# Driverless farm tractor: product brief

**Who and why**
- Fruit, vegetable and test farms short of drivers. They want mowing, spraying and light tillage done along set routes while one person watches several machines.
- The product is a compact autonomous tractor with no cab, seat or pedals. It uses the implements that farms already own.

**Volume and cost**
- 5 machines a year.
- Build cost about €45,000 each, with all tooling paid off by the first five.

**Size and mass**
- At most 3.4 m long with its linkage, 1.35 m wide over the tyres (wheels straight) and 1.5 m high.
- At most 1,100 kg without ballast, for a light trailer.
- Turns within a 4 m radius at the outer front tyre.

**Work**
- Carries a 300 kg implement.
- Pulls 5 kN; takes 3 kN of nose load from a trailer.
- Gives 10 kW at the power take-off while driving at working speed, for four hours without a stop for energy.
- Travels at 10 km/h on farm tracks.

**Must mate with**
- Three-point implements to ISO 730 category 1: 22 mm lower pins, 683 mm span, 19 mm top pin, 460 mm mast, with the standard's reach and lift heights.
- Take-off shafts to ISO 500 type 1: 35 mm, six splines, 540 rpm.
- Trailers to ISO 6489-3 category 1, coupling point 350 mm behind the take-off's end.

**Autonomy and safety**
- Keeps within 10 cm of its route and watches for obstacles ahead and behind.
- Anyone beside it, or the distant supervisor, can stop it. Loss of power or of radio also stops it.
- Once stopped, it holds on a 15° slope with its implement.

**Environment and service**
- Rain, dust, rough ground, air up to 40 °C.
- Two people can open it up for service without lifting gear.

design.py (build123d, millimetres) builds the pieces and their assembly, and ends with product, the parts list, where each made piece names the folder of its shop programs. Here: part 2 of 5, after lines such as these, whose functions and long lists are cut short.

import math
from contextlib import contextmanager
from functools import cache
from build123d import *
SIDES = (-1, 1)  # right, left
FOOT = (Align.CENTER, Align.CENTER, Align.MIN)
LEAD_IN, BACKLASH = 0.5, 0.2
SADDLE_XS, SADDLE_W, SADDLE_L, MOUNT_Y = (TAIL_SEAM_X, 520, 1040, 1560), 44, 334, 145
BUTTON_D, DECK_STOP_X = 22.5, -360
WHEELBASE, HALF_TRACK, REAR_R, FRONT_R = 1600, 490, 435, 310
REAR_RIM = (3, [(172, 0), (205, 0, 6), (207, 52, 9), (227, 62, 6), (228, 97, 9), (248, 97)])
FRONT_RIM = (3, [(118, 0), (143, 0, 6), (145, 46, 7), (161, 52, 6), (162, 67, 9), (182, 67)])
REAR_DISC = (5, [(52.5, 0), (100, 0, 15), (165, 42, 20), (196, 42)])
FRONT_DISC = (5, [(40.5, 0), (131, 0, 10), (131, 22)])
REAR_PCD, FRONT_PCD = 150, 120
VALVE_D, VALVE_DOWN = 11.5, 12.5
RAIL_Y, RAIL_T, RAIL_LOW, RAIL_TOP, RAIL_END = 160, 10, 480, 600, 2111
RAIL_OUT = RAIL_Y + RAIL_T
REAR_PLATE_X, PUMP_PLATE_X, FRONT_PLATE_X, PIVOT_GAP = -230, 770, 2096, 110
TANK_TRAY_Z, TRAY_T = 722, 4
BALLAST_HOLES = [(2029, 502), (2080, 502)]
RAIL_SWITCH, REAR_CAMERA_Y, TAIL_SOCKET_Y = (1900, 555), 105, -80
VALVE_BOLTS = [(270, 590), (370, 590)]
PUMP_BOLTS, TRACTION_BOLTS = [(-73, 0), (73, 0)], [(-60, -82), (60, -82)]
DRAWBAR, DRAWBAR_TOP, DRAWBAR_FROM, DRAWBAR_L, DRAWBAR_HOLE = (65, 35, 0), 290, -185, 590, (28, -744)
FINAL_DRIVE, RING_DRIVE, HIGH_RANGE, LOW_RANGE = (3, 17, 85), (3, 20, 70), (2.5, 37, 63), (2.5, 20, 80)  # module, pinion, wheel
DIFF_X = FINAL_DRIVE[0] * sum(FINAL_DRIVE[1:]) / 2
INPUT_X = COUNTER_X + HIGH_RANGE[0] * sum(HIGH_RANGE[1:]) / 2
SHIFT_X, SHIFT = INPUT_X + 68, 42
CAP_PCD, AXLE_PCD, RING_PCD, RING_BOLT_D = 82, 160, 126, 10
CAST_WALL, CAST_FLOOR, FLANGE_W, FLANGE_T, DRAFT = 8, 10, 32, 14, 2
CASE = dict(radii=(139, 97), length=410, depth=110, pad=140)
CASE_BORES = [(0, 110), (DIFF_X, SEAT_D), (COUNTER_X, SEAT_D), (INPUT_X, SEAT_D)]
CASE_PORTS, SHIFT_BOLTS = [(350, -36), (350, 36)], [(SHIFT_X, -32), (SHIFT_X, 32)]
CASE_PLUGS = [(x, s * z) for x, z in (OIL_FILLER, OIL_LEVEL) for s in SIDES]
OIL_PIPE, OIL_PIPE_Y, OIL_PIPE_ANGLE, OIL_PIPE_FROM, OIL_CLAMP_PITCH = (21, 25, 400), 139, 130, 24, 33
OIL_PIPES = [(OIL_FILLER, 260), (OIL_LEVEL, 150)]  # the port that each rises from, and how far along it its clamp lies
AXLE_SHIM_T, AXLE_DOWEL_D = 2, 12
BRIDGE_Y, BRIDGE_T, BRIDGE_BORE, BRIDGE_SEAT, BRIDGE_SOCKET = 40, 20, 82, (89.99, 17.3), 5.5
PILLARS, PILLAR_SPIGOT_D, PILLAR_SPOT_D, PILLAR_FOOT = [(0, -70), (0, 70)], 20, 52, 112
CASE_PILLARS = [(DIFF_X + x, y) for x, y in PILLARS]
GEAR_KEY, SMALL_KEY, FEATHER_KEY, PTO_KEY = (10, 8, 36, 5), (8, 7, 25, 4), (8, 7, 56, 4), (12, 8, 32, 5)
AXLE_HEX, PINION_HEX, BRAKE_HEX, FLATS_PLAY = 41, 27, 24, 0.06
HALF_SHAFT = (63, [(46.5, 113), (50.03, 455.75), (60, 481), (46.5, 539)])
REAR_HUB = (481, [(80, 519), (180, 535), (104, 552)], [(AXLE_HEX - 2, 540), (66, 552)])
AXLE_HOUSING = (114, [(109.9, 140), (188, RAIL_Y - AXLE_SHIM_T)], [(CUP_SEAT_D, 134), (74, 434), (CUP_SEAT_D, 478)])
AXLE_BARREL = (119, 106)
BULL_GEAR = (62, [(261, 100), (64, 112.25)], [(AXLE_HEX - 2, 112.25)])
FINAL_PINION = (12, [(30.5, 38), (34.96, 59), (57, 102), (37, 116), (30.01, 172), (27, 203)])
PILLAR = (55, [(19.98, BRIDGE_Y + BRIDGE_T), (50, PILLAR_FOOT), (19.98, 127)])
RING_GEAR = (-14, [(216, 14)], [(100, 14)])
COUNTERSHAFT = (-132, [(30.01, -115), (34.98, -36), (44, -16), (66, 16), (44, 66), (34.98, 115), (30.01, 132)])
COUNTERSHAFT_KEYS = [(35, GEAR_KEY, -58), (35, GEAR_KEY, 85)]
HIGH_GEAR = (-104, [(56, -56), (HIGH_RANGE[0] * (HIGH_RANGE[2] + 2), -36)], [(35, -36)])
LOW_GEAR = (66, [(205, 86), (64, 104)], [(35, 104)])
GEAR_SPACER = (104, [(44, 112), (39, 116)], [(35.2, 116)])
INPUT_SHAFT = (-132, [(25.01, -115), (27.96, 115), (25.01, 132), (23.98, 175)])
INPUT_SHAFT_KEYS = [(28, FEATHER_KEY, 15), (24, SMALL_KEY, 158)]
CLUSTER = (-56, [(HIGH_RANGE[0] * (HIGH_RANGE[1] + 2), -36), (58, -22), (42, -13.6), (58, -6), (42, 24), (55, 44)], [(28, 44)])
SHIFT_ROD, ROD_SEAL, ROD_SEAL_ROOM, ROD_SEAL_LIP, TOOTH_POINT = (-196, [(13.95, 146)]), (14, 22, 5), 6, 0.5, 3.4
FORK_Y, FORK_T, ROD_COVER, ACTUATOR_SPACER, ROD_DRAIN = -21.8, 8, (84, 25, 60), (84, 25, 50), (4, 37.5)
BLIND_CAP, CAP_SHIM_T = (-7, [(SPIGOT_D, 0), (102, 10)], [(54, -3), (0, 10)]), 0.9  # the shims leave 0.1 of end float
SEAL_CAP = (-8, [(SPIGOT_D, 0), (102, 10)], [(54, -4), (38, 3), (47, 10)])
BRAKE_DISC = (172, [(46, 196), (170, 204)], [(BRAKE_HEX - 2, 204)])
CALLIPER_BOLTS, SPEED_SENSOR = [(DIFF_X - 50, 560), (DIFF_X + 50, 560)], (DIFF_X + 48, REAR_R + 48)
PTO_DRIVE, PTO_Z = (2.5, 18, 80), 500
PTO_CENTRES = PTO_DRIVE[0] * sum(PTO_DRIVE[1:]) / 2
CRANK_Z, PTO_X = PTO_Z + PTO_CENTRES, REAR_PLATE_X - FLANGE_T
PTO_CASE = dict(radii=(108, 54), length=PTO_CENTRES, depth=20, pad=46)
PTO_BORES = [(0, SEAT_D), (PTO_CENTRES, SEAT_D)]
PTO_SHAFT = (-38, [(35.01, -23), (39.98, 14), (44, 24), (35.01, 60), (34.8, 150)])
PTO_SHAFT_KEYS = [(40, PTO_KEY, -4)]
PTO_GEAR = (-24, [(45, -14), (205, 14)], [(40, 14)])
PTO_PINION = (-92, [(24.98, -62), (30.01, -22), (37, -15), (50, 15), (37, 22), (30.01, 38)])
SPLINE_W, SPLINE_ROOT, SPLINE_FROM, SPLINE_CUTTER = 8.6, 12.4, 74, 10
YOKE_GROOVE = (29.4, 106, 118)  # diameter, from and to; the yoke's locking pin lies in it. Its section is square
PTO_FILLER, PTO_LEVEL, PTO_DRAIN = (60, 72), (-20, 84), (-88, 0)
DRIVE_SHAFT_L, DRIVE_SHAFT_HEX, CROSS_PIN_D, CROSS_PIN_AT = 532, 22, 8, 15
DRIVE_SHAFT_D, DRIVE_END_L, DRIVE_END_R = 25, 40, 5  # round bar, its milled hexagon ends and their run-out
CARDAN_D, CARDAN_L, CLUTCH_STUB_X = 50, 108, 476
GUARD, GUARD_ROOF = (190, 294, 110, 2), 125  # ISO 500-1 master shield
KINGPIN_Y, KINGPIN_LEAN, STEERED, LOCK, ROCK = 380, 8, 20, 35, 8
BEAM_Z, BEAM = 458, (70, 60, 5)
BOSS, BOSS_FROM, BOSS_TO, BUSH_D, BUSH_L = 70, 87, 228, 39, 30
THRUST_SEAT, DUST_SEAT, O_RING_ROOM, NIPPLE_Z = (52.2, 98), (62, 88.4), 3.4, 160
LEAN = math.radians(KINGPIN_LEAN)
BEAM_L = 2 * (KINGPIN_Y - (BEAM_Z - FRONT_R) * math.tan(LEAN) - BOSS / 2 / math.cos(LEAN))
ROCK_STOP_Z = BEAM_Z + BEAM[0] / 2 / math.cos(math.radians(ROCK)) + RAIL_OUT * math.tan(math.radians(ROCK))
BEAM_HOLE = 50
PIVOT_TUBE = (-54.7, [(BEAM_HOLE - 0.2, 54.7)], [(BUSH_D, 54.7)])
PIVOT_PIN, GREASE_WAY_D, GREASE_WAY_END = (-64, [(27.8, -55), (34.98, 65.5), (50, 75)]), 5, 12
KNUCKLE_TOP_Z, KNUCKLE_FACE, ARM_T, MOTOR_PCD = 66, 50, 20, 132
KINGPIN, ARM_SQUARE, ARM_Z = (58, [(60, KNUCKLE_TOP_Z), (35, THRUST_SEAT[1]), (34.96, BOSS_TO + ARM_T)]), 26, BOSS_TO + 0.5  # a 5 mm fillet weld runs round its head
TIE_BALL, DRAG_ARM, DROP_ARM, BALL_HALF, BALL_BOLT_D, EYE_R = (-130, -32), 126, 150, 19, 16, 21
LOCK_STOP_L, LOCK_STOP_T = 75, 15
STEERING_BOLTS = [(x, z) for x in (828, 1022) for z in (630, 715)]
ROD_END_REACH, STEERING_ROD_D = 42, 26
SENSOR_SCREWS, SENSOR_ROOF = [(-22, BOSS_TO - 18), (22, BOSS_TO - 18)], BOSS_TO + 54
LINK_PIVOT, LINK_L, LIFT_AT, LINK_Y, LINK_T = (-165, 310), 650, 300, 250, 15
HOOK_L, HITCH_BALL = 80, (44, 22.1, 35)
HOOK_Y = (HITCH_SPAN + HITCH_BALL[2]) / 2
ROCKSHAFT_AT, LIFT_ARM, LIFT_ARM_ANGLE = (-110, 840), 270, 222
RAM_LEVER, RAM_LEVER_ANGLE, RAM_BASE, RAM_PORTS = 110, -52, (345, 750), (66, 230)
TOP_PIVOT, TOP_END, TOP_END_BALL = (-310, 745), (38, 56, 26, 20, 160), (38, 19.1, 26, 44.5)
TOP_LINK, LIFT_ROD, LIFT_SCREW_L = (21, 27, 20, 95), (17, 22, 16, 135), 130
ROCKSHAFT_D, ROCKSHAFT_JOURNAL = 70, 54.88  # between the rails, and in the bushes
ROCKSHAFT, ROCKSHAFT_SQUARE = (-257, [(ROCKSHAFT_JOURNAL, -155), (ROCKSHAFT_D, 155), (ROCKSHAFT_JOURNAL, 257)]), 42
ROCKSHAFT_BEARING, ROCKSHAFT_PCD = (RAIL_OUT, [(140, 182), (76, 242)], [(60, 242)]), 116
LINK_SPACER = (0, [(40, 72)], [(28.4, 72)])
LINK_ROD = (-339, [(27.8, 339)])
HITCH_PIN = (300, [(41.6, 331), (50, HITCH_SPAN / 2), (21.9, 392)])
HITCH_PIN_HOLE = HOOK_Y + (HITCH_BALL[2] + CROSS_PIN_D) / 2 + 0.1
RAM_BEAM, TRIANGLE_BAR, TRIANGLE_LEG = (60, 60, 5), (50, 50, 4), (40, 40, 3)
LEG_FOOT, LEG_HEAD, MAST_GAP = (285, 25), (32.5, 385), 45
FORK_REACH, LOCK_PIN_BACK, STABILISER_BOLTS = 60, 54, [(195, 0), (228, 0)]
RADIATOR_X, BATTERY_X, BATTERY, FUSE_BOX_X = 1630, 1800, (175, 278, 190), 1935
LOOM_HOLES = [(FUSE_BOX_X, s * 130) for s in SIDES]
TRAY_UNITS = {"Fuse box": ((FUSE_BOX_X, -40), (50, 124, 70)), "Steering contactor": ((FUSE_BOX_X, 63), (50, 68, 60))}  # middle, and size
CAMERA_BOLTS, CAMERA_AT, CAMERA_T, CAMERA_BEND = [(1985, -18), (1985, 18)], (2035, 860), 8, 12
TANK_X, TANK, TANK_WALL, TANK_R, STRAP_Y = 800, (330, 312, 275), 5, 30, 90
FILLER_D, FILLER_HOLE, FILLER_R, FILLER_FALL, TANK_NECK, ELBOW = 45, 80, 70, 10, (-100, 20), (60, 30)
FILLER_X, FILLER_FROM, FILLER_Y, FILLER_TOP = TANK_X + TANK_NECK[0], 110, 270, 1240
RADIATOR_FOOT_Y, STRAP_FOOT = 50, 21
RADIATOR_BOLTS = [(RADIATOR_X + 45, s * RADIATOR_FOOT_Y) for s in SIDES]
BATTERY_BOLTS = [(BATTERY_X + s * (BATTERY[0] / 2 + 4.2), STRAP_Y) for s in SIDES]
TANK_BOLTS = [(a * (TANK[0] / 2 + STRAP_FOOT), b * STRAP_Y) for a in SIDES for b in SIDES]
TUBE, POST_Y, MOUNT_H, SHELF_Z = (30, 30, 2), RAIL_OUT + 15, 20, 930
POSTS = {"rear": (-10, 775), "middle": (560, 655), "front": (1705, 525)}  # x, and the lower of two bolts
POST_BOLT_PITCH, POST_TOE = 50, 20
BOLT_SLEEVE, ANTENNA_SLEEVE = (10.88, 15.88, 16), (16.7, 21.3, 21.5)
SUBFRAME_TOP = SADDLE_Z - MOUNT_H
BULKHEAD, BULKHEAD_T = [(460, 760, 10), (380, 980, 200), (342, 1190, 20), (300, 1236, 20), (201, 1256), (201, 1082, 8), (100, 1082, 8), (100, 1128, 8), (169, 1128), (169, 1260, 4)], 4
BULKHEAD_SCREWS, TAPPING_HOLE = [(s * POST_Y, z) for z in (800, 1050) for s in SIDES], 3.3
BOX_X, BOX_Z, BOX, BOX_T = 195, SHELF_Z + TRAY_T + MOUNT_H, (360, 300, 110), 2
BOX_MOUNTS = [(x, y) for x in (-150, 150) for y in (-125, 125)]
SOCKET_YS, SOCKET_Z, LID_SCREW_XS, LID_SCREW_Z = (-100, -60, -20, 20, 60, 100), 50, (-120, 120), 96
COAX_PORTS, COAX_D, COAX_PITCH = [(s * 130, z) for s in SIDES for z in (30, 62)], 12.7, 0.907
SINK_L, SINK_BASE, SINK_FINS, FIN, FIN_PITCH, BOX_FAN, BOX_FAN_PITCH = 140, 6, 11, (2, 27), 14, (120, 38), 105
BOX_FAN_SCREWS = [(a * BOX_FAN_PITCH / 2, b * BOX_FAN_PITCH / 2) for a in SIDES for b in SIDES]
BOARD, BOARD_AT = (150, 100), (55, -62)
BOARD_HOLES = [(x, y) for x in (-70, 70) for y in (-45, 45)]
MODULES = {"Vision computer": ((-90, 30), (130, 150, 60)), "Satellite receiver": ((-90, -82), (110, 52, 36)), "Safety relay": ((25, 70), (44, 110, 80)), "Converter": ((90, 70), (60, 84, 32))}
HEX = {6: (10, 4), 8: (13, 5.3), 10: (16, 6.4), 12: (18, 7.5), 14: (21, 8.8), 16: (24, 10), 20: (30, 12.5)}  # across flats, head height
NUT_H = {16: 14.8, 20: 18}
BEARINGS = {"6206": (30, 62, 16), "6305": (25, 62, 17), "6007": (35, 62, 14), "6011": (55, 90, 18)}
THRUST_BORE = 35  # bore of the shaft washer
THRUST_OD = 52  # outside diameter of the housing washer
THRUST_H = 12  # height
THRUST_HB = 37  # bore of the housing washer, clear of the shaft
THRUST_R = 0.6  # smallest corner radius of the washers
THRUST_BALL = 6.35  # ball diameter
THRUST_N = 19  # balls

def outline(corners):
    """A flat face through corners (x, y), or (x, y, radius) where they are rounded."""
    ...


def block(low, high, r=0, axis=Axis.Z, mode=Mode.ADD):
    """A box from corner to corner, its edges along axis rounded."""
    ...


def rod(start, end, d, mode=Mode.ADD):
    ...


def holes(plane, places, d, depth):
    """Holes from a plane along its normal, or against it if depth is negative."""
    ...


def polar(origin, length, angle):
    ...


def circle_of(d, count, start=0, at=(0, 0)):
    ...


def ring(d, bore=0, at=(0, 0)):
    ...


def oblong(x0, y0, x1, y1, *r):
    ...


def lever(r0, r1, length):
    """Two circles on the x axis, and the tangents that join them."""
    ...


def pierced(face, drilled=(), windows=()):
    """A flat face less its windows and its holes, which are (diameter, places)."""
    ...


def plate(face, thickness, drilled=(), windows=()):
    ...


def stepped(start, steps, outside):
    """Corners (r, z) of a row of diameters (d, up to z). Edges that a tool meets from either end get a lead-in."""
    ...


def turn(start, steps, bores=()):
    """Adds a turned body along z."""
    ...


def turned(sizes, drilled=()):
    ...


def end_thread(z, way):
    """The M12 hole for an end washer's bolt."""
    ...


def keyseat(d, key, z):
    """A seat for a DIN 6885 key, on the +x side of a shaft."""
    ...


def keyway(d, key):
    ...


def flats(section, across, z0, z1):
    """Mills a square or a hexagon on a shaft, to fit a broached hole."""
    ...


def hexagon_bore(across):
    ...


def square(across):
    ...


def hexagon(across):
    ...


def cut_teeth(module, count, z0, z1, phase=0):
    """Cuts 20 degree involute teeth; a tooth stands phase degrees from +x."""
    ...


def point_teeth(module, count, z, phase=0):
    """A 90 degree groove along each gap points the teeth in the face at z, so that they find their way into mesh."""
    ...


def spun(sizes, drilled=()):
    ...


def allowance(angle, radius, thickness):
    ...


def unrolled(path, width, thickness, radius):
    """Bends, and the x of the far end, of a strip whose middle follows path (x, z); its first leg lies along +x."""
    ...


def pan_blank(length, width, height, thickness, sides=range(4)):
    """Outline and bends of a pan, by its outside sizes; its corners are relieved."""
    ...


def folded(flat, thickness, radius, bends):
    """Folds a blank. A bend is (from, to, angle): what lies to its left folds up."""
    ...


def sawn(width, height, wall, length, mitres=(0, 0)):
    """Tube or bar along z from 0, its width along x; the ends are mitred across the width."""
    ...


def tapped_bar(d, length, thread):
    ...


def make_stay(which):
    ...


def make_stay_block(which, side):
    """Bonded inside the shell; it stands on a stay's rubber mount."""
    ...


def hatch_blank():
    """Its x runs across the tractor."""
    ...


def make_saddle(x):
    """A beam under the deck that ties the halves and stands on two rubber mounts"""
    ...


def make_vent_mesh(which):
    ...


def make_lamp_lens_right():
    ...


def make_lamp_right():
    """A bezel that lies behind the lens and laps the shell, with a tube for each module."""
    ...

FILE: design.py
def valve_seat(rim):
    """The plane of the valve's hole in the rim's well; its normal points to the axle."""
    (r0, _, _), (r1, z1, _) = rim[1][1:3]
    return Plane((r1 - (r1 - r0) * VALVE_DOWN / z1, 0, z1 - VALVE_DOWN), x_dir=(r1 - r0, 0, z1), z_dir=(-z1, 0, r1 - r0))


def make_outer_rim(rim):
    blank = spun(rim)
    with BuildPart() as half:
        add(blank)
        holes(valve_seat(rim).offset(2), [(0, 0)], VALVE_D, -8)
    return half.part


def make_rear_disc():
    return spun(REAR_DISC, [(15, circle_of(REAR_PCD, 6))])


def make_front_disc():
    return spun(FRONT_DISC, [(15, circle_of(FRONT_PCD, 6))])


def axle_dowels(axle=(0, 0)):
    """They take the axle's torque into the rail, and are reamed through rail, shim and flange together."""
    return circle_of(AXLE_PCD, 3, 30, axle)[:2]


def along_oil_pipe(port, length):
    return polar((port[0], REAR_R + port[1]), length, OIL_PIPE_ANGLE)


def make_rail():
    (x, z), notch, slot = ROCKSHAFT_AT, 64, 28.5
    lower = [(-250, 270, 15), (-110, 270, 25), (-notch, 360, 40), (-notch, REAR_R + notch, notch), (notch, REAR_R + notch, notch), (notch, 410, 8), (102, 410, 10), (114, 460, 15)]
    lower += [(222, 460, 30), (320, 520, 60), (520, 520, 200), (640, RAIL_LOW, 200)]
    lower += [(WHEELBASE - 65, RAIL_LOW, 20), (WHEELBASE - 42, ROCK_STOP_Z, 10), (WHEELBASE + 42, ROCK_STOP_Z, 10), (WHEELBASE + 65, RAIL_LOW, 20), (RAIL_END, RAIL_LOW, 6)]
    upper = [(RAIL_END, 574, 6), (2035, 574, 30), (2005, RAIL_TOP, 30), (1120, RAIL_TOP, 40), (1045, 745, 20), (560, 745, 40), (490, 800, 40), (70, 800, 80), (-20, z + 65, 30)]
    upper += [(x + slot, z + 65, 4), (x + slot, z - slot, slot), (x - slot, z - slot, slot), (x - slot, z + 65, 4), (-185, z + 65, 30), (-250, 795, 40)]
    m10 = CALLIPER_BOLTS + STEERING_BOLTS + VALVE_BOLTS + circle_of(ROCKSHAFT_PCD, 4, 45, ROCKSHAFT_AT) + [(x, z + up) for x, z in POSTS.values() for up in (0, POST_BOLT_PITCH)]
    drilled = [(10, m10), (12, [SPEED_SENSOR]), (13.5, circle_of(AXLE_PCD, 6, 0, (0, REAR_R))[:4]), (17, BALLAST_HOLES), (BUTTON_D, [RAIL_SWITCH]), (28.2, [LINK_PIVOT])]
    drilled += [(AXLE_DOWEL_D, axle_dowels((0, REAR_R))), *[(6, circle_of(OIL_CLAMP_PITCH, 2, OIL_PIPE_ANGLE + 90, along_oil_pipe(*clamp))) for clamp in OIL_PIPES]]
    return plate(outline(lower + upper), RAIL_T, drilled, [oblong(-180, 560, 50, 730, 40), oblong(210, 660, 380, 750, 30), oblong(620, 545, 740, 690, 30)])


def make_rear_plate():
    """Its x points up from the take-off stub."""
    big, small = (r + CAST_WALL + 5 for r in PTO_CASE["radii"])
    drilled = [(8, flange_bolts(PTO_CASE)), (BUTTON_D, [(TOP_PIVOT[1] - PTO_Z, -y) for y in (REAR_CAMERA_Y, TAIL_SOCKET_Y)])]
    return plate(oblong(DRAWBAR_TOP + RAM_BEAM[1] - PTO_Z, -RAIL_Y, 785 - PTO_Z, RAIL_Y), RAIL_T, drilled, [lever(big, small, PTO_CENTRES)])


def make_drawbar():
    bar, (d, x) = sawn(*DRAWBAR, DRAWBAR_L), DRAWBAR_HOLE
    with BuildPart() as drawbar:
        add(bar)
        holes(Plane.XZ.offset(-DRAWBAR[1]), [(0, DRAWBAR_FROM - x)], d, 2 * DRAWBAR[1])
    return drawbar.part


def make_pump_plate():
    """SAE B two-bolt face"""
    return plate(oblong(-RAIL_Y, -100, RAIL_Y, TANK_TRAY_Z - CRANK_Z), RAIL_T, [(102, [(0, 0)]), (13.5, PUMP_BOLTS), (8, TRACTION_BOLTS), (50, [(-120, 55), (120, 55), (-120, -55), (120, -55)])])


def make_pivot_plate(bore):
    top = RAIL_TOP - TRAY_T - BEAM_Z
    return plate(outline([(-RAIL_Y, top), (-RAIL_Y, 55), (0, -50, 60), (RAIL_Y, 55), (RAIL_Y, top)]), RAIL_T, [(bore, [(0, 0)])])


def make_front_plate():
    return plate(oblong(-RAIL_Y, RAIL_LOW + 4, RAIL_Y, 570), RAIL_T, [(17, [(-100, 525), (100, 525)]), (32, [(0, 525)])])


def make_engine_ledge():
    return plate(oblong(-35, -50, 35, 30, 8), RAIL_T, [(10, [(0, 0)])])


def make_front_tray():
    bolts = RADIATOR_BOLTS + BATTERY_BOLTS + CAMERA_BOLTS
    return plate(oblong(WHEELBASE - 70, -RAIL_Y, 2000, RAIL_Y), TRAY_T, [(9, bolts), (44, LOOM_HOLES), (5.5, [p for name in TRAY_UNITS for p in module_screws(name)])])


def tank_tray_blank():
    flat, bends = pan_blank(436, 2 * RAIL_Y, 50, TRAY_T, sides=(1, 3))
    return pierced(flat, [(9, TANK_BOLTS)]), TRAY_T, TRAY_T, bends


def make_lug(reach, bore):
    """Its hole is at the origin, its foot at x = reach."""
    return plate(outline([(reach, -26), (reach, 26), (-26, 26, 26), (-26, -26, 26)]), RAIL_T, [(bore, [(0, 0)])])


def make_mast_plate():
    """From the top link's pin, x points down and y back to the lock pin."""
    back = LOCK_PIN_BACK + 24
    return plate(outline([(125, -26), (125, 26), (26, 26, 15), (26, back, 24), (-26, back, 24), (-26, -26, 26)]), RAIL_T, [(19.3, [(0, 0), (0, LOCK_PIN_BACK)])])


def make_end_washer():
    return plate(ring(56), 6, [(13, [(0, 0)])])


def flange_bolts(case):
    (big, small), length = (r + FLANGE_W - 11 for r in case["radii"]), case["length"]
    tangent = math.degrees(math.acos((big - small) / length))
    rear = [polar((0, 0), big, 180 + (180 - tangent) * k / 3) for k in (-3, -1, 1, 3)]
    front = [polar((length, 0), small, tangent * k / 3) for k in (-3, -1, 1, 3)]
    (x0, y0), (x1, y1) = rear[0], front[-1]
    between = [(x0 + (x1 - x0) * k / 3, s * (y0 + (y1 - y0) * k / 3)) for k in (1, 2) for s in SIDES]
    return rear + front + (between if length > 200 else [])


def flange_dowels(case):
    return circle_of(2 * (case["radii"][0] + FLANGE_W - 11), 3)[1:]


def case_casting(case, pad, bores, stock=0):
    """A drafted tub on its joint face, with a flange and a pad for the bearings; stock is left on what gets machined."""
    (big, small), length, depth = case["radii"], case["length"], case["depth"]
    slope, top = math.tan(math.radians(DRAFT)), depth + CAST_FLOOR
    level = lambda z, grow: Plane.XY.offset(z) * lever(big + grow - slope * z, small + grow - slope * z, length)
    with BuildPart() as tub:
        loft([level(FLANGE_T, CAST_WALL), level(top, CAST_WALL)])
        fillet(tub.edges().group_by(Axis.Z)[-1], 7)
        loft([level(-stock, FLANGE_W), level(FLANGE_T, FLANGE_W)])
        extrude(Plane.XY.offset(top) * pad, case["pad"] + stock - top, taper=DRAFT)
        fillet([e for z in (FLANGE_T, top) for f in tub.faces().filter_by(Plane.XY) if abs(f.center().Z - z) < 0.01 for w in f.inner_wires() for e in w.edges()], 3)
        room = Solid.make_loft([level(-stock, 0).wire(), level(depth, 0).wire()])
        add(room.fillet(4, room.edges().group_by(Axis.Z)[-1]), mode=Mode.SUBTRACT)
        for x, d in bores:
            if stock:
                add(Solid.make_cone(d / 2 - stock - 1, d / 2 - stock, case["pad"] + stock - depth, Plane((x, 0, depth))), mode=Mode.SUBTRACT)
            else:
                holes(Plane.XY, [(x, 0)], d, case["pad"])
                add(Solid.make_cone(d / 2 - 1, d / 2 + LEAD_IN, 1 + LEAD_IN, Plane((x, 0, case["pad"] - 1 - LEAD_IN))), mode=Mode.SUBTRACT)
    return tub.part


def case_pad():
    half = [(-98, 98, 96), (50, 98, 200), (DIFF_X + 20, 90, 25), (DIFF_X + 58, 54, 30), (INPUT_X + 45, 54, 30), (SHIFT_X + 10, 39, 14)]
    return outline(half + [(SHIFT_X + 18, 0, 40)] + [(x, -y, r) for x, y, r in half[::-1]])


def pto_pad():
    return lever(54, 50, PTO_CENTRES)


def make_case_half():
    casting, pad = case_casting(CASE, case_pad(), CASE_BORES), Plane.XY.offset(CASE["pad"])
    with BuildPart() as half:
        add(casting)
        holes(Plane.XY, flange_bolts(CASE), 9, FLANGE_T + 1)
        holes(Plane.XY, flange_dowels(CASE), 8, FLANGE_T + 1)
        holes(pad, circle_of(AXLE_PCD, 6), 12, -25.5)
        holes(pad, [p for x, _ in CASE_BORES[1:] for p in circle_of(CAP_PCD, 4, 45, (x, 0))] + SHIFT_BOLTS, 8, -32)
        holes(pad, CASE_PORTS + CASE_PLUGS, 22, -31)
        holes(pad, [(SHIFT_X, 0)], ROD_SEAL[0], -32)
        holes(pad, [(SHIFT_X, 0)], ROD_SEAL[1], -ROD_SEAL_ROOM)
        holes(pad, CASE_PILLARS, PILLAR_SPIGOT_D, -32)
        holes(Plane.XY, CASE_PILLARS, PILLAR_SPOT_D, PILLAR_FOOT)
    return half.part


def make_pto_case_half():
    casting = case_casting(PTO_CASE, pto_pad(), PTO_BORES)
    with BuildPart() as half:
        add(casting)
        holes(Plane.XY, flange_bolts(PTO_CASE), 9, FLANGE_T + 1)
        holes(Plane.XY, flange_dowels(PTO_CASE), 8, FLANGE_T + 1)
        holes(Plane.XY.offset(PTO_CASE["pad"]), [p for x, _ in PTO_BORES for p in circle_of(CAP_PCD, 4, 45, (x, 0))], 8, -28)
        holes(Plane.XY, [PTO_FILLER, PTO_LEVEL, PTO_DRAIN], 22, PTO_CASE["pad"])
    return half.part


def make_axle_housing():
    start, steps, bores = AXLE_HOUSING
    (root, tip), (flange, back), end = AXLE_BARREL, steps[-1], bores[-1][1]
    with BuildPart() as housing:
        revolve(Plane.XZ * outline(stepped(start, steps, True)[:-2] + [(flange / 2, back), (root / 2, back, 3), (tip / 2, end)] + stepped(start, bores, False)[::-1]), Axis.Z)
        holes(Plane.XY.offset(back), circle_of(AXLE_PCD, 6), 13.5, -20)
        holes(Plane.XY.offset(back), axle_dowels(), AXLE_DOWEL_D, -20)
    return housing.part


def make_axle_shim():
    """Cut from the sheet that fills the gap measured between flange and rail."""
    corners = [(94, -14, 4), (94, 94, 94), (-94, 94, 94), (-94, -14, 4), (-64, -14, 4), (-64, 64, 64), (64, 64, 64), (64, -14, 4)]
    return plate(outline(corners), AXLE_SHIM_T, [(13.5, circle_of(AXLE_PCD, 6)[:4] + axle_dowels())])


def bridge_outline():
    return outline([(52, -48, 40), (52, 48, 40), (22, 96, 20), (-22, 96, 20), (-52, 48, 40), (-52, -48, 40), (-22, -96, 20), (22, -96, 20)])


def make_bearing_bridge():
    (d, depth), blank = BRIDGE_SEAT, plate(bridge_outline(), BRIDGE_T, [(BRIDGE_BORE, [(0, 0)]), (12, PILLARS)])
    with BuildPart() as bridge:
        add(blank)
        holes(Plane.XY, [(0, 0)], d, depth)
        chamfer(bridge.edges().filter_by(GeomType.CIRCLE).group_by(SortBy.RADIUS)[-1].sort_by(Axis.Z)[0], LEAD_IN)
        holes(Plane.XY.offset(BRIDGE_T), PILLARS, PILLAR_SPIGOT_D, -BRIDGE_SOCKET)
    return bridge.part


def make_bridge_pillar():
    return turned(PILLAR, [(13, [(0, 0)])])


def make_oil_pipe():
    return make_sleeve(*OIL_PIPE)


def make_half_shaft():
    start, steps = HALF_SHAFT
    with BuildPart() as shaft:
        turn(start, steps)
        flats(hexagon, AXLE_HEX, start, steps[0][1])
        flats(hexagon, AXLE_HEX, steps[-2][1], steps[-1][1])
        end_thread(start, 1)
        end_thread(steps[-1][1], -1)
    return shaft.part


def make_rear_hub():
    with BuildPart() as hub:
        turn(*REAR_HUB)
        hexagon_bore(AXLE_HEX)
        holes(Plane.XY.offset(REAR_HUB[0]), circle_of(REAR_PCD, 6), 14, 60)
    return hub.part


def toothed_length(sizes, module, count):
    """From and to of the diameter that carries these teeth."""
    ends = [sizes[0]] + [z for _, z in sizes[1]]
    k = [d for d, _ in sizes[1]].index(module * (count + 2))
    return ends[k], ends[k + 1]


def gear(sizes, module, count, key, phase=0, pointed=()):
    """pointed names the faces, 0 or 1, at which another gear slides in."""
    faces = toothed_length(sizes, module, count)
    with BuildPart() as wheel:
        turn(*sizes)
        keyway(sizes[2][0][0], key)
        cut_teeth(module, count, *faces, phase)
        for k in pointed:
            point_teeth(module, count, faces[k], phase)
    return wheel.part


def make_bull_gear():
    with BuildPart() as wheel:
        turn(*BULL_GEAR)
        cut_teeth(*FINAL_DRIVE[::2], *toothed_length(BULL_GEAR, *FINAL_DRIVE[::2]))
        hexagon_bore(AXLE_HEX)
    return wheel.part


def make_high_gear():
    return gear(HIGH_GEAR, *HIGH_RANGE[::2], GEAR_KEY, pointed=[1])


def make_low_gear():
    return gear(LOW_GEAR, *LOW_RANGE[::2], GEAR_KEY, 180 / LOW_RANGE[2], pointed=[0])


def make_pto_gear():
    return gear(PTO_GEAR, *PTO_DRIVE[::2], PTO_KEY)


def make_ring_gear():
    with BuildPart() as wheel:
        turn(*RING_GEAR)
        cut_teeth(*RING_DRIVE[::2], *toothed_length(RING_GEAR, *RING_DRIVE[::2]))
        holes(Plane.XY.offset(RING_GEAR[0]), circle_of(RING_PCD, 6), RING_BOLT_D, 30)
    return wheel.part


def make_final_pinion():
    start, steps = FINAL_PINION
    with BuildPart() as shaft:
        turn(start, steps)
        flats(hexagon, PINION_HEX, start, steps[0][1])
        flats(hexagon, BRAKE_HEX, steps[-2][1], steps[-1][1])
        cut_teeth(*FINAL_DRIVE[:2], *toothed_length(FINAL_PINION, *FINAL_DRIVE[:2]))
        end_thread(steps[-1][1], -1)
    return shaft.part


def make_countershaft():
    with BuildPart() as shaft:
        turn(*COUNTERSHAFT)
        cut_teeth(*RING_DRIVE[:2], *toothed_length(COUNTERSHAFT, *RING_DRIVE[:2]))
        for seat in COUNTERSHAFT_KEYS:
            keyseat(*seat)
    return shaft.part


def make_input_shaft():
    with BuildPart() as shaft:
        turn(*INPUT_SHAFT)
        for seat in INPUT_SHAFT_KEYS:
            keyseat(*seat)
    return shaft.part


def make_cluster():
    with BuildPart() as cluster:
        turn(*CLUSTER)
        keyway(28, (FEATHER_KEY[0] + 0.1, *FEATHER_KEY[1:]))
        for k, (module, count, _) in enumerate((HIGH_RANGE, LOW_RANGE)):
            faces = toothed_length(CLUSTER, module, count)
            cut_teeth(module, count, *faces)
            point_teeth(module, count, faces[k])
    return cluster.part


def make_shift_rod():
    with BuildPart() as bar:
        turn(*SHIFT_ROD)
        holes(Plane.XY.offset(SHIFT_ROD[0]), [(0, 0)], 8, 18)
    return bar.part


def rod_block(sizes, depth):
    """A block round the shift rod that holds its seal in. A hole at the bottom of the bore lets air and oil out."""
    (length, width, height), (drain, drain_z) = sizes, ROD_DRAIN
    with BuildPart() as cover:
        block((-width / 2, -height / 2, 0), (width / 2, height / 2, length))
        holes(Plane.XZ.offset(height / 2), [(0, length / 2)], 15, -depth)
        holes(Plane.XZ.offset(height / 2), [(0, length / 2 + y) for _, y in SHIFT_BOLTS], 9, -height)
        holes(Plane.YZ, [(0, drain_z)], drain, width)
    return cover.part


def make_rod_cover():
    return rod_block(ROD_COVER, 51)


def make_actuator_spacer():
    return rod_block(ACTUATOR_SPACER, ACTUATOR_SPACER[2])


def make_shift_fork():
    reach = SHIFT_X - INPUT_X
    half = [(21.5, 21.5, 21.5), (-8, 21.5), (-8, 34, 4), (25, 34, 20), (reach + 15, 15, 12)]
    return plate(outline(half + [(x, -y, *r) for x, y, *r in half[::-1]]), FORK_T, [(14.2, [(reach, 0)])])


def make_cap(sizes):
    return turned(sizes, [(9, circle_of(CAP_PCD, 4, 45))])


def make_brake_disc():
    with BuildPart() as disc:
        turn(*BRAKE_DISC)
        hexagon_bore(BRAKE_HEX)
        holes(Plane.XY.offset(BRAKE_DISC[0]), circle_of(136, 16), 9, 40)
    return disc.part


def make_pto_shaft():
    with BuildPart() as shaft:
        turn(*PTO_SHAFT)
        keyseat(*PTO_SHAFT_KEYS[0])
        extrude(Plane.XY.offset(YOKE_GROOVE[1]) * ring(40, YOKE_GROOVE[0]), YOKE_GROOVE[2] - YOKE_GROOVE[1], mode=Mode.SUBTRACT)
        grooves = [Plane((SPLINE_ROOT, s * (SPLINE_W + SPLINE_CUTTER) / 2, SPLINE_FROM), x_dir=(0, 0, 1), z_dir=(1, 0, 0)) * lever(SPLINE_CUTTER / 2, SPLINE_CUTTER / 2, 90) for s in SIDES]
        for groove in grooves:
            extrude([groove.rotate(Axis.Z, 60 * k) for k in range(6)], 8, mode=Mode.SUBTRACT)
    return shaft.part


def cross_hole(z, d=CROSS_PIN_D):
    rod((-30, 0, z), (30, 0, z), d, Mode.SUBTRACT)


def make_pto_pinion():
    with BuildPart() as shaft:
        turn(*PTO_PINION)
        cut_teeth(*PTO_DRIVE[:2], *toothed_length(PTO_PINION, *PTO_DRIVE[:2]))
        cross_hole(PTO_PINION[0] + CROSS_PIN_AT)
    return shaft.part


def make_drive_shaft():
    """Pinned at the rear; its front end slides in its joint."""
    reach = DRIVE_END_L + DRIVE_END_R
    flat = Plane.YZ * oblong((DRIVE_SHAFT_HEX - FLATS_PLAY) / 2, -reach, DRIVE_SHAFT_D, reach, DRIVE_END_R)
    with BuildPart() as shaft:
        Cylinder(DRIVE_SHAFT_D / 2, DRIVE_SHAFT_L, align=FOOT)
        extrude([Pos(0, 0, z) * Rot(0, 0, 60 * k) * flat for z in (0, DRIVE_SHAFT_L) for k in range(6)], DRIVE_SHAFT_D / 2, both=True, mode=Mode.SUBTRACT)
        holes(Plane.XZ.offset(-DRIVE_SHAFT_HEX), [(0, CROSS_PIN_AT)], CROSS_PIN_D, 2 * DRIVE_SHAFT_HEX)
    return shaft.part


def guard_stub():
    """Where the stub's axis lies in the guard, whose x points up."""
    return GUARD[0] / 2 - GUARD[3] - GUARD_ROOF


def guard_blank():
    flat, bends = pan_blank(*GUARD, sides=(0, 1, 3))
    drilled = [(56, [(0, 0)]), (9, circle_of(CAP_PCD, 4, 45)), (20, circle_of(CAP_PCD, 4, 45, (PTO_CENTRES, 0))[1:3]), (32, [PTO_FILLER, PTO_LEVEL])]
    return pierced(flat, [(d, [(x + guard_stub(), y) for x, y in places]) for d, places in drilled]), GUARD[3], GUARD[3], bends


def make_axle_beam():
    tube = sawn(*BEAM, BEAM_L, (KINGPIN_LEAN, -KINGPIN_LEAN))
    with BuildPart() as beam:
        add(tube)
        rod((0, -40, BEAM_L / 2), (0, 40, BEAM_L / 2), BEAM_HOLE, Mode.SUBTRACT)
    return beam.part


def make_kingpin_boss():
    with BuildPart() as boss:
        block((-BOSS / 2, -BOSS / 2, BOSS_FROM), (BOSS / 2, BOSS / 2, BOSS_TO))
        for d, z in ((BUSH_D, BOSS_TO), THRUST_SEAT, DUST_SEAT):
            holes(Plane.XY, [(0, 0)], d, z)
        chamfer(boss.edges().filter_by(GeomType.CIRCLE).group_by(SortBy.RADIUS)[0], LEAD_IN)
        holes(Plane.YZ.offset(BOSS / 2), SENSOR_SCREWS, 6, -16)
        holes(Plane.YZ, [(0, NIPPLE_Z)], 6, BOSS)
    return boss.part


def make_pivot_pin():
    with BuildPart() as pin:
        turn(*PIVOT_PIN)
        end_thread(PIVOT_PIN[0], 1)
        holes(Plane.XY.offset(PIVOT_PIN[1][-1][1]), [(0, 0)], 6, -10)
        rod((0, 0, GREASE_WAY_END), (0, 0, PIVOT_PIN[1][-1][1]), GREASE_WAY_D, Mode.SUBTRACT)
        cross_hole(GREASE_WAY_END + GREASE_WAY_D, GREASE_WAY_D - 1)
    return pin.part


def make_kingpin():
    with BuildPart() as pin:
        turn(*KINGPIN)
        flats(square, ARM_SQUARE, ARM_Z, ARM_Z + ARM_T)
        end_thread(KINGPIN[1][-1][1], -1)
    return pin.part


def make_knuckle_top():
    """Its y points to the wheel; the tie rod's arm trails."""
    edge, (x, y) = (KNUCKLE_FACE + KNUCKLE_TOP_Z * math.sin(LEAN)) / math.cos(LEAN), TIE_BALL
    return plate(outline([(72, edge), (-72, edge), (-72, y + 38, 15), (x - EYE_R, y + EYE_R - 4, 16), (x - EYE_R, y - EYE_R, 16), (72, y - EYE_R, 20)]), ARM_T, [(35.2, [(0, 0)]), (BALL_BOLT_D, [TIE_BALL])])


def make_knuckle_plate():
    return plate(outline([(-84, -84, 84), (84, -84, 84), (84, 60, 30), (74, 102, 10), (-74, 102, 10), (-84, 60, 30)]), 12, [(97, [(0, 0)]), (13.5, circle_of(MOTOR_PCD, 4, 45))])


def make_knuckle_cheek():
    under = lambda x: (KNUCKLE_TOP_Z + x * math.sin(LEAN)) / math.cos(LEAN)
    return plate(outline([(KNUCKLE_FACE, -40), (KNUCKLE_FACE, under(KNUCKLE_FACE)), (-30, under(-30)), (-30, 45, 8), (35, -40, 8)]), 8)


def make_lock_stop():
    """A gusset under the axle beam. Its face lies on the y axis, and the tie rod's arm meets it at the origin."""
    place = Plane(lock_stop_place(1))
    under = lambda x: (BEAM_Z - BEAM[0] / 2 - place.origin.Z - x * place.x_dir.Z) / place.y_dir.Z
    return plate(outline([(0, -ARM_T / 2), (20, -ARM_T / 2, 8), (LOCK_STOP_L, under(LOCK_STOP_L) - 8), (LOCK_STOP_L, under(LOCK_STOP_L)), (12, under(12)), (0, ARM_T / 2)]), LOCK_STOP_T)


def make_arm(length):
    return plate(lever(32, EYE_R, length), ARM_T, [(BALL_BOLT_D, [(length, 0)])], [square(ARM_SQUARE)])


def make_kingpin_collar():
    return plate(ring(64), ARM_T, windows=[square(ARM_SQUARE)])


def sensor_bracket_blank():
    foot = SENSOR_SCREWS[0][1] - 14
    bends, end = unrolled([(foot, 0), (SENSOR_ROOF, 0), (SENSOR_ROOF, 57)], 64, 4, 4)
    return pierced(oblong(foot, -32, end, 32, 5), [(6.6, [(z, y) for y, z in SENSOR_SCREWS]), (12, [(end - 20, 0)])]), 4, 4, bends


def lower_link_blank():
    crank = HOOK_Y - LINK_Y
    bends, end = unrolled([(0, 0), (LIFT_AT + 65, 0), (LINK_L - HOOK_L - 85, crank), (LINK_L - HOOK_L, crank)], 66, LINK_T, 45)
    return pierced(outline([(-33, -33, 33), (end, -33), (end, 33), (-33, 33, 33)]), [(28.2, [(0, 0)]), (12, STABILISER_BOLTS), (20.3, [(LIFT_AT, 0)])]), LINK_T, 45, bends


def stabiliser_blank():
    (near, _), (far, _) = STABILISER_BOLTS
    bends, end = unrolled([(0, 0), (50, 0), (near - 27, 72.5), (far, 72.5)], 52, 8, 12)
    return pierced(lever(26, 26, end), [(28.2, [(0, 0)]), (13.5, [(end - far + near, 0), (end, 0)])]), 8, 12, bends


def make_link_rod():
    with BuildPart() as bar:
        turn(*LINK_ROD)
        for side in SIDES:
            end_thread(side * LINK_ROD[0], side)
    return bar.part


def make_rockshaft():
    with BuildPart() as shaft:
        turn(*ROCKSHAFT)
        for side in SIDES:
            flats(square, ROCKSHAFT_SQUARE, side * LINK_Y - LINK_T / 2, side * LINK_Y + LINK_T / 2)
            end_thread(side * ROCKSHAFT[0], side)
    return shaft.part


def make_rockshaft_bearing():
    return turned(ROCKSHAFT_BEARING, [(11, circle_of(ROCKSHAFT_PCD, 4, 45))])


def make_ram_lever():
    return plate(lever(55, 26, RAM_LEVER), RAIL_T, [(ROCKSHAFT_D + 0.2, [(0, 0)]), (20.3, [(RAM_LEVER, 0)])])


def make_lift_arm():
    return plate(lever(52, 25, LIFT_ARM), LINK_T, [(20.3, [(LIFT_ARM, 0)])], [square(ROCKSHAFT_SQUARE)])


def make_fork_plate():
    return plate(outline([(FORK_REACH + 45, -21, 4), (FORK_REACH + 45, 21, 4), (-21, 21, 21), (-21, -21, 21)]), 8, [(20.3, [(0, 0)])])


def make_hitch_pin():
    with BuildPart() as pin:
        turn(*HITCH_PIN)
        cross_hole(HITCH_PIN_HOLE)
    return pin.part


def triangle_leg():
    """Length and mitres of a leg."""
    lean = math.degrees(math.atan2(LEG_FOOT[0] - LEG_HEAD[0], LEG_HEAD[1] - LEG_FOOT[1]))
    return math.dist(LEG_FOOT, LEG_HEAD), (-lean, 90 - lean)


def tank_body(inset=0):
    length, width, height = TANK
    with BuildPart() as body:
        block((inset - length / 2, inset - width / 2, inset), (length / 2 - inset, width / 2 - inset, height - inset))
        fillet(body.edges(), TANK_R - inset)
        rod((TANK_NECK[0], 0, height / 2), (TANK_NECK[0], 0, height + TANK_NECK[1] - inset), 72 - 2 * inset)
        neck = body.edges().filter_by(GeomType.CIRCLE).filter_by(lambda e: abs(e.radius - 36 + inset) < 0.01).sort_by(Axis.Z)
        fillet(neck[0], 6 + inset)
        fillet(body.edges().sort_by(Axis.Z)[-1], 8 - inset)
    return body.part


def make_tank():
    outer, inner = tank_body(), tank_body(TANK_WALL)
    with BuildPart() as tank:
        add(outer)
        add(inner, mode=Mode.SUBTRACT)
        holes(Plane.XY.offset(TANK[2] - 10), [(TANK_NECK[0], 0)], FILLER_D, 50)
        holes(Plane.XY.offset(TANK[2] - 10), [(90, 0)], 24, 20)
    return tank.part


def filler_at(y):
    """The middle of the filler's sloping run."""
    return FILLER_X, y, TANK_TRAY_Z + TRAY_T + TANK[2] + TANK_NECK[1] + ELBOW[1] + y * math.tan(math.radians(FILLER_FALL))


def filler_path():
    return [filler_at(FILLER_FROM), filler_at(FILLER_Y), (FILLER_X, FILLER_Y, FILLER_TOP)]


def make_filler_neck():
    with BuildPart() as neck:
        pipe(filler_path(), FILLER_D, FILLER_R, FILLER_D - 4)
    return neck.part

def make_filler_lug():
    reach = FILLER_Y - RAIL_OUT - 6
    return plate(outline([(reach, -32), (reach, 32), (-32, 32, 32), (-32, -32, 32)]), 8, [(FILLER_D + 0.3, [(0, 0)])])


def strap_blank(length, height):
    """A hoop over a box, with a foot at each side; x runs from the box's middle."""
    x = length / 2 + STRAP_FOOT - 20
    bends, end = unrolled([(-x - 34, 0), (-x, 0), (-x, height), (x, height), (x, 0), (x + 34, 0)], 30, 2, 2)
    return pierced(oblong(-x - 34, -15, end, 15, 4), [(9, [(-x - 20, 0), (end - 14, 0)])]), 2, 2, bends


def make_battery_clamp():
    x = BATTERY[0] / 2 + 18
    return plate(oblong(-x, -15, x, 15, 6), 6, [(9, [(a - BATTERY_X, 0) for a, _ in BATTERY_BOLTS])])


def camera_bracket_blank():
    x, z = CAMERA_AT
    bends, end = unrolled([(1970, 0), (x - CAMERA_T / 2, 0), (x - CAMERA_T / 2, z + 20 - CAMERA_T / 2 - RAIL_TOP)], 70, CAMERA_T, CAMERA_BEND)
    return pierced(oblong(1970, -35, end, 35, 5), [(9, CAMERA_BOLTS), (5.5, [(end - 20, -22), (end - 20, 22)])]), CAMERA_T, CAMERA_BEND, bends


def post_length(which):
    return SUBFRAME_TOP - TUBE[1] - POSTS[which][1] + POST_TOE


def make_post(which):
    tube = sawn(*TUBE, post_length(which))
    with BuildPart() as post:
        add(tube)
        for z in (POST_TOE, POST_TOE + POST_BOLT_PITCH):
            cross_hole(z, BOLT_SLEEVE[2])
    return post.part


def make_cross_tube():
    tube = sawn(*TUBE, 2 * RAIL_OUT)
    with BuildPart() as cross:
        add(tube)
        for y, (*_, d) in ((-MOUNT_Y, BOLT_SLEEVE), (0, ANTENNA_SLEEVE), (MOUNT_Y, BOLT_SLEEVE)):
            cross_hole(RAIL_OUT + y, d)
    return cross.part


def make_shelf():
    return plate(oblong(-180, -POST_Y, 180, POST_Y, 5), TRAY_T, [(9, BOX_MOUNTS)], [oblong(-166, -100, 120, 107, 10)])


def make_bulkhead():
    return plate(outline(BULKHEAD + [(-y, *rest) for y, *rest in BULKHEAD[::-1]]), BULKHEAD_T, [(5, BULKHEAD_SCREWS)])


def sink_section():
    """Corners (y, z); the base's flat face lies at z = 0 and the fins hang down."""
    (thick, deep), corners = FIN, []
    for k in range(SINK_FINS):
        a, b = ((k - SINK_FINS // 2) * FIN_PITCH + s * thick / 2 for s in SIDES)
        corners += [(a, -SINK_BASE), (a, -SINK_BASE - deep), (b, -SINK_BASE - deep), (b, -SINK_BASE)]
    return [(corners[0][0], 0), *corners[1:-1], (corners[-1][0], 0)]


def make_heat_sink():
    (x, y), _ = MODULES["Vision computer"]
    with BuildPart() as sink:
        extrude(Plane.YZ * outline(sink_section()), SINK_L / 2, both=True)
        holes(Plane.XY, [(a - x, b - y) for a, b in module_screws("Vision computer")], 5.5, -SINK_BASE)
        holes(Plane.XY, BOX_FAN_SCREWS, 4, -SINK_BASE)
    return sink.part


def module_screws(name):
    (x, y), (_, width, _) = (MODULES | TRAY_UNITS)[name]
    return [(x, y + s * (width / 2 - 12)) for s in SIDES]


def up_the_wall(across, height):
    """Where a hole at that height on a pan's wall lies in the blank."""
    return across / 2 + allowance(90, BOX_T, BOX_T) + height - 4 * BOX_T


def box_blank():
    flat, bends = pan_blank(*BOX, BOX_T)
    drilled = [(9, BOX_MOUNTS), (4.2, [(BOARD_AT[0] + x, BOARD_AT[1] + y) for x, y in BOARD_HOLES]), (5.5, [p for name in MODULES for p in module_screws(name)])]
    drilled += [(BUTTON_D, [(up_the_wall(BOX[0], SOCKET_Z), y) for y in SOCKET_YS]), (6.4, [(x, s * up_the_wall(BOX[1], LID_SCREW_Z)) for x in LID_SCREW_XS for s in SIDES])]
    drilled += [(COAX_D + 0.3, [(up_the_wall(BOX[0], z), y) for y, z in COAX_PORTS])]
    return pierced(flat, drilled), BOX_T, BOX_T, bends


def lid_blank():
    length, width = (size + 2 * BOX_T + 0.4 for size in BOX[:2])
    flat, bends = pan_blank(length, width, 28, BOX_T)
    return pierced(flat, [(5.5, [(x, s * up_the_wall(width, BOX[2] + 2 * BOX_T - LID_SCREW_Z)) for x in LID_SCREW_XS for s in SIDES])]), BOX_T, BOX_T, bends


def make_board():
    return plate(oblong(-BOARD[0] / 2, -BOARD[1] / 2, BOARD[0] / 2, BOARD[1] / 2), 1.6, [(3.2, BOARD_HOLES)])


def make_hatch():
    return folded(*hatch_blank())


def make_tail_saddle():
    return make_saddle(SADDLE_XS[0])


def make_rear_saddle():
    return make_saddle(SADDLE_XS[1])


def make_middle_saddle():
    return make_saddle(SADDLE_XS[2])


def make_front_saddle():
    return make_saddle(SADDLE_XS[3])


def make_sill_stay():
    return make_stay("sill")


def make_nose_stay():
    return make_stay("nose")


def make_sill_block_right():
    return make_stay_block("sill", -1)


def make_sill_block_left():
    return make_stay_block("sill", 1)


def make_nose_block_right():
    return make_stay_block("nose", -1)


def make_nose_block_left():
    return make_stay_block("nose", 1)


def make_lamp_left():
    return mirror(make_lamp_right(), Plane.XZ)


def make_lamp_lens_left():
    return mirror(make_lamp_lens_right(), Plane.XZ)


def make_upper_vent_mesh():
    return make_vent_mesh("upper")


def make_lower_vent_mesh():
    return make_vent_mesh("lower")


def make_rear_inner_rim():
    return spun(REAR_RIM)


def make_rear_outer_rim():
    return make_outer_rim(REAR_RIM)


def make_front_inner_rim():
    return spun(FRONT_RIM)


def make_front_outer_rim():
    return make_outer_rim(FRONT_RIM)


def make_rear_pivot_plate():
    return make_pivot_plate(28.2)


def make_front_pivot_plate():
    return make_pivot_plate(35.3)


def make_ram_beam():
    return sawn(*RAM_BEAM, 2 * RAIL_Y)


def make_ram_lug():
    return make_lug(50, 20.3)


def make_top_link_lug():
    return make_lug(REAR_PLATE_X - TOP_PIVOT[0], 19.3)


def make_tank_tray():
    return folded(*tank_tray_blank())


def make_gear_spacer():
    return turned(GEAR_SPACER)


def make_seal_cap():
    return make_cap(SEAL_CAP)


def make_blind_cap():
    return make_cap(BLIND_CAP)


def make_take_off_guard():
    return folded(*guard_blank())


def make_pivot_tube():
    return turned(PIVOT_TUBE)


def make_steering_arm():
    return make_arm(DRAG_ARM)


def make_drop_arm():
    return make_arm(DROP_ARM)


def make_sensor_bracket():
    return folded(*sensor_bracket_blank())


def make_drag_link():
    return tapped_bar(STEERING_ROD_D, DRAG_L - 2 * ROD_END_REACH, 16)


def make_tie_rod():
    return tapped_bar(STEERING_ROD_D, TIE_L - 2 * ROD_END_REACH, 16)


def make_link_spacer():
    return turned(LINK_SPACER)


def make_lower_link():
    return folded(*lower_link_blank())


def make_stabiliser():
    return folded(*stabiliser_blank())


def turnbuckle_tube(sizes, length):
    bore, d, thread, reach = sizes
    return make_sleeve(bore, d, length - 2 * (reach + NUT_H[thread]))


def make_lift_rod():
    return turnbuckle_tube(LIFT_ROD, LIFT_ROD_L)


def make_top_link():
    return turnbuckle_tube(TOP_LINK, TOP_LINK_L)


def make_triangle_bar():
    return sawn(*TRIANGLE_BAR, 2 * HITCH_PIN[1][0][1])


def make_triangle_leg():
    return sawn(*TRIANGLE_LEG, *triangle_leg())


def make_mast_block():
    return sawn(*TRIANGLE_LEG, MAST_GAP)


def make_tank_strap():
    return folded(*strap_blank(*TANK[::2]))


def make_battery_stop():
    return sawn(10, 20, 0, 120)


def make_camera_bracket():
    return folded(*camera_bracket_blank())


def make_top_tube():
    return sawn(*TUBE, TOP_TUBE_TO - TOP_TUBE_FROM)


def make_rear_post():
    return make_post("rear")


def make_middle_post():
    tube = make_post("middle")
    with BuildPart() as post:
        add(tube)
        holes(Plane.XZ, [(0, z - POSTS["middle"][1] + POST_TOE) for _, z in BULKHEAD_SCREWS[::2]], TAPPING_HOLE, TUBE[1])
    return post.part


def make_front_post():
    return make_post("front")


def make_shelf_tube():
    return sawn(*TUBE, POSTS["middle"][0] - POSTS["rear"][0] - TUBE[0])


def make_bolt_sleeve():
    return make_sleeve(*BOLT_SLEEVE[:2], TUBE[0])


def make_antenna_sleeve():
    return make_sleeve(*ANTENNA_SLEEVE[:2], TUBE[0])


def make_control_box():
    return folded(*box_blank())


def make_box_lid():
    return folded(*lid_blank())


def hex_head(across, height):
    r = across / math.sqrt(3)
    bevel = (r - across / 2) * 0.8
    blank = Solid.revolve(Plane.XZ * outline([(0, 0), (r + 0.1, 0), (r + 0.1, height - bevel), (across / 2 - 0.1, height), (0, height)]), 360, Axis.Z)
    add(blank & Solid.extrude(hexagon(across), (0, 0, height)))


def make_bolt(d, length):
    with BuildPart() as bolt:
        hex_head(*HEX[round(d)])
        rod((0, 0, 0), (0, 0, -length), d)
    return bolt.part


def make_socket_screw(d, length, head, height, socket, button=False):
    with BuildPart() as screw:
        Cylinder(head / 2, height, align=FOOT)
        if button:
            fillet(screw.edges().sort_by(Axis.Z)[-1], height - 0.4)
        rod((0, 0, 0), (0, 0, -length), d)
        extrude(Plane.XY.offset(height) * hexagon(socket), -0.55 * height, mode=Mode.SUBTRACT)
    return screw.part


def make_wing_screw(length):
    with BuildPart() as screw:
        Cone(8, 6.25, 10, align=FOOT)
        for side in SIDES:
            extrude(Plane.XZ * outline([(side * 4, 2), (side * 19.5, 6, 6), (side * 19.5, 20, 5), (side * 8, 20, 4)]), 2.2, both=True)
        rod((0, 0, 0), (0, 0, -length), 8)
    return screw.part


def make_shell_peg():
    """Its socket end lies at z = 0, its point down."""
    return revolved([(0, -4), (2, -4), (2, 0), (4, 0), (4, -27), (1, -30), (0, -30)])


def make_tapping_screw():
    return revolved([(0, -13), (0.4, -13), (2.1, -9.6), (2.1, 0), (4, 0), (4, 2), (2.6, 3.5), (0, 3.5)])


def make_nut(d, across, height, collar=0):
    with BuildPart() as nut:
        hex_head(across, height)
        if collar:
            rod((0, 0, height), (0, 0, height + collar), across - 1.6)
        holes(Plane.XY, [(0, 0)], d, height + collar)
    return nut.part


def make_sleeve(bore, d, length, start=0):
    with BuildPart() as sleeve:
        extrude(Plane.XY.offset(start) * ring(d, bore), length)
    return sleeve.part


def revolved(corners):
    with BuildPart() as piece:
        revolve(Plane.XZ * outline(corners), Axis.Z)
    return piece.part


def make_bearing_ring(size, inner):
    """The inner ring carries the balls, drawn as one band"""
    bore, d, width = BEARINGS[size]
    middle, ball = (bore + d) / 4, (d - bore) * 0.14
    if inner:
        a, b, land = width / 2 - ball, width / 2 + ball, middle - 0.7 * ball
        return revolved([(bore / 2, 0), (land, 0), (land, a), (middle + ball, a), (middle + ball, b), (land, b), (land, width), (bore / 2, width)])
    a, b, land = width / 2 - ball - 0.05, width / 2 + ball + 0.05, middle + 0.6 * ball
    return revolved([(d / 2, 0), (land, 0), (land, a), (middle + ball + 0.05, a), (middle + ball + 0.05, b), (land, b), (land, width), (d / 2, width)])


def thrust_helper(bore, outside):
    with BuildPart() as washer:
        Cylinder(outside / 2, (THRUST_H - 0.55 * THRUST_BALL) / 2, align=(Align.CENTER, Align.CENTER, Align.MIN))
        Cylinder(bore / 2, THRUST_H, mode=Mode.SUBTRACT)
        fillet(washer.edges().filter_by(GeomType.CIRCLE).group_by(Axis.Z)[0], THRUST_R)
        with Locations((0, 0, THRUST_H / 2 + 0.02 * THRUST_BALL - 0.02)):
            Torus((THRUST_BORE + THRUST_OD) / 4, 0.52 * THRUST_BALL, mode=Mode.SUBTRACT)  # the groove that the balls run in
    return washer.part


def make_thrust_housing_washer():
    return thrust_helper(THRUST_HB, THRUST_OD)


def make_thrust_balls():
    with BuildPart() as balls:
        Cylinder((THRUST_BORE + THRUST_OD) / 4 + 0.58 * THRUST_BALL, 0.35 * THRUST_BALL)  # the cage
        Cylinder((THRUST_BORE + THRUST_OD) / 4 - 0.58 * THRUST_BALL, THRUST_H, mode=Mode.SUBTRACT)
        with PolarLocations((THRUST_BORE + THRUST_OD) / 4, THRUST_N):
            Sphere(THRUST_BALL / 2)
    return Pos(0, 0, THRUST_H / 2) * balls.part


def make_thrust_shaft_washer():
    return Location((0, 0, THRUST_H), (180, 0, 0)) * thrust_helper(THRUST_BORE, THRUST_OD - 0.2)


def make_taper_cup():
    return revolved([(36.8, 0), (45, 0, 1.5), (45, 17), (41.7, 17)])


def make_taper_cone():
    """With its rollers, drawn as one cone"""
    return revolved([(25, 1.75), (37.25, 1.75), (41.65, 17), (33, 19), (33, 21.75), (25, 21.75, 1.5)])


def make_shaft_seal(bore, d, width):
    return revolved([(d / 2, 0), (d / 2, width), (bore / 2 + 1, width), (bore / 2, 2), (bore / 2 + 2, 1), (bore / 2 + 3, width - 2), (d / 2 - 2, width - 2), (d / 2 - 2, 0)])


def make_rod_seal():
    """A U-cup, open to the oil at z = 0. Its inner lip is drawn free: the rod bends it back."""
    inner, outer, height = ROD_SEAL[0] / 2, ROD_SEAL[1] / 2, ROD_SEAL[2]
    return revolved([(inner, height), (outer, height), (outer, 0), (outer - 1, 0), ((inner + outer) / 2, height / 2), (inner + 1, 0), (inner, 0), (inner - ROD_SEAL_LIP, 1)])


def make_key(key):
    width, height, length, _ = key
    return plate(Pos((width - length) / 2, 0) * lever(width / 2, width / 2, length - width), height)


def make_hose_adaptor():
    with BuildPart() as adaptor:
        hex_head(27, 10)
        rod((0, 0, -14), (0, 0, 0), 22)
        rod((0, 0, 10), (0, 0, 32), 20)
        holes(Plane.XY.offset(-14), [(0, 0)], 14, 46)
    return adaptor.part


def make_oil_plug():
    with BuildPart() as plug:
        rod((0, 0, -10), (0, 0, 0), 22)
        extrude(hexagon(10), -5, mode=Mode.SUBTRACT)
    return plug.part


def make_banjo():
    """The hollow bolt along z, the pipe's socket along +x."""
    z = OIL_PIPE_Y - CASE["depth"] - CAST_FLOOR
    with BuildPart() as banjo:
        turn(-10, [(22, 0), (32, 38)])
        rod((0, 0, z), (OIL_PIPE_FROM + 20, 0, z), 30)
        extrude(Plane.YZ.offset(OIL_PIPE_FROM + 4) * Pos(0, z) * hexagon(34), 16)
        rod((0, 0, -10), (0, 0, z + 9), 16, Mode.SUBTRACT)
        rod((0, 0, z), (OIL_PIPE_FROM, 0, z), 15, Mode.SUBTRACT)
        rod((OIL_PIPE_FROM, 0, z), (OIL_PIPE_FROM + 20, 0, z), OIL_PIPE[1], Mode.SUBTRACT)
        extrude(Plane.XY.offset(38) * hexagon(12), -6, mode=Mode.SUBTRACT)
    return banjo.part


def make_pipe_clamp():
    """Its two halves are drawn as one"""
    with BuildPart() as clamp:
        block((-15, -25, 0), (15, 25, 37), 4)
        holes(Plane.YZ.offset(-15), [(0, RAIL_Y - OIL_PIPE_Y)], OIL_PIPE[1], 30)
        holes(Plane.XY, circle_of(OIL_CLAMP_PITCH, 2, 90), 6.6, 37)
    return clamp.part


def make_cardan_joint():
    """A round bore at z = 0, a hexagon at the other end. Its yokes and cross are drawn straight, as one piece"""
    middle = CARDAN_L / 2
    with BuildPart() as cardan:
        turn(0, [(CARDAN_D, middle - 14), (34, middle + 14), (CARDAN_D, CARDAN_L)], [(25.02, 32), (0, CARDAN_L)])
        rod((-24, 0, middle), (24, 0, middle), 20)
        rod((0, -24, middle), (0, 24, middle), 20)
        extrude(Plane.XY.offset(CARDAN_L) * Rot(0, 0, 90) * hexagon(DRIVE_SHAFT_HEX + 0.1), -36, mode=Mode.SUBTRACT)
        cross_hole(CROSS_PIN_AT)
        cross_hole(CARDAN_L - CROSS_PIN_AT)
    return cardan.part


def make_traction_valve():
    """On the pump plate's front, in that plate's x and y."""
    with BuildPart() as valve:
        block((-80, -140, 0), (80, -66, 50), 4)
        for side in SIDES:
            rod((side * 24, -100, 50), (side * 24, -100, 115), 40)
        holes(Plane.XY, TRACTION_BOLTS, 9, 50)
    return valve.part


def make_tank_elbow():
    with BuildPart() as elbow:
        pipe([(0, 0, -14), (0, 0, ELBOW[1]), (0, ELBOW[0], ELBOW[1] + ELBOW[0] * math.tan(math.radians(FILLER_FALL)))], FILLER_D, 35, 38)
    return elbow.part


def make_filler_cap():
    with BuildPart() as lid:
        turn(-14, [(FILLER_D - 3, 0), (FILLER_HOLE - 10, 6)])
        block((-30, -6, 6), (30, 6, 18), 5)
    return lid.part


def make_box_gasket():
    x, y = BOX[0] / 2, BOX[1] / 2
    return plate(oblong(-x, -y, x, y), 3, windows=[oblong(12 - x, 12 - y, x - 12, y - 12)])
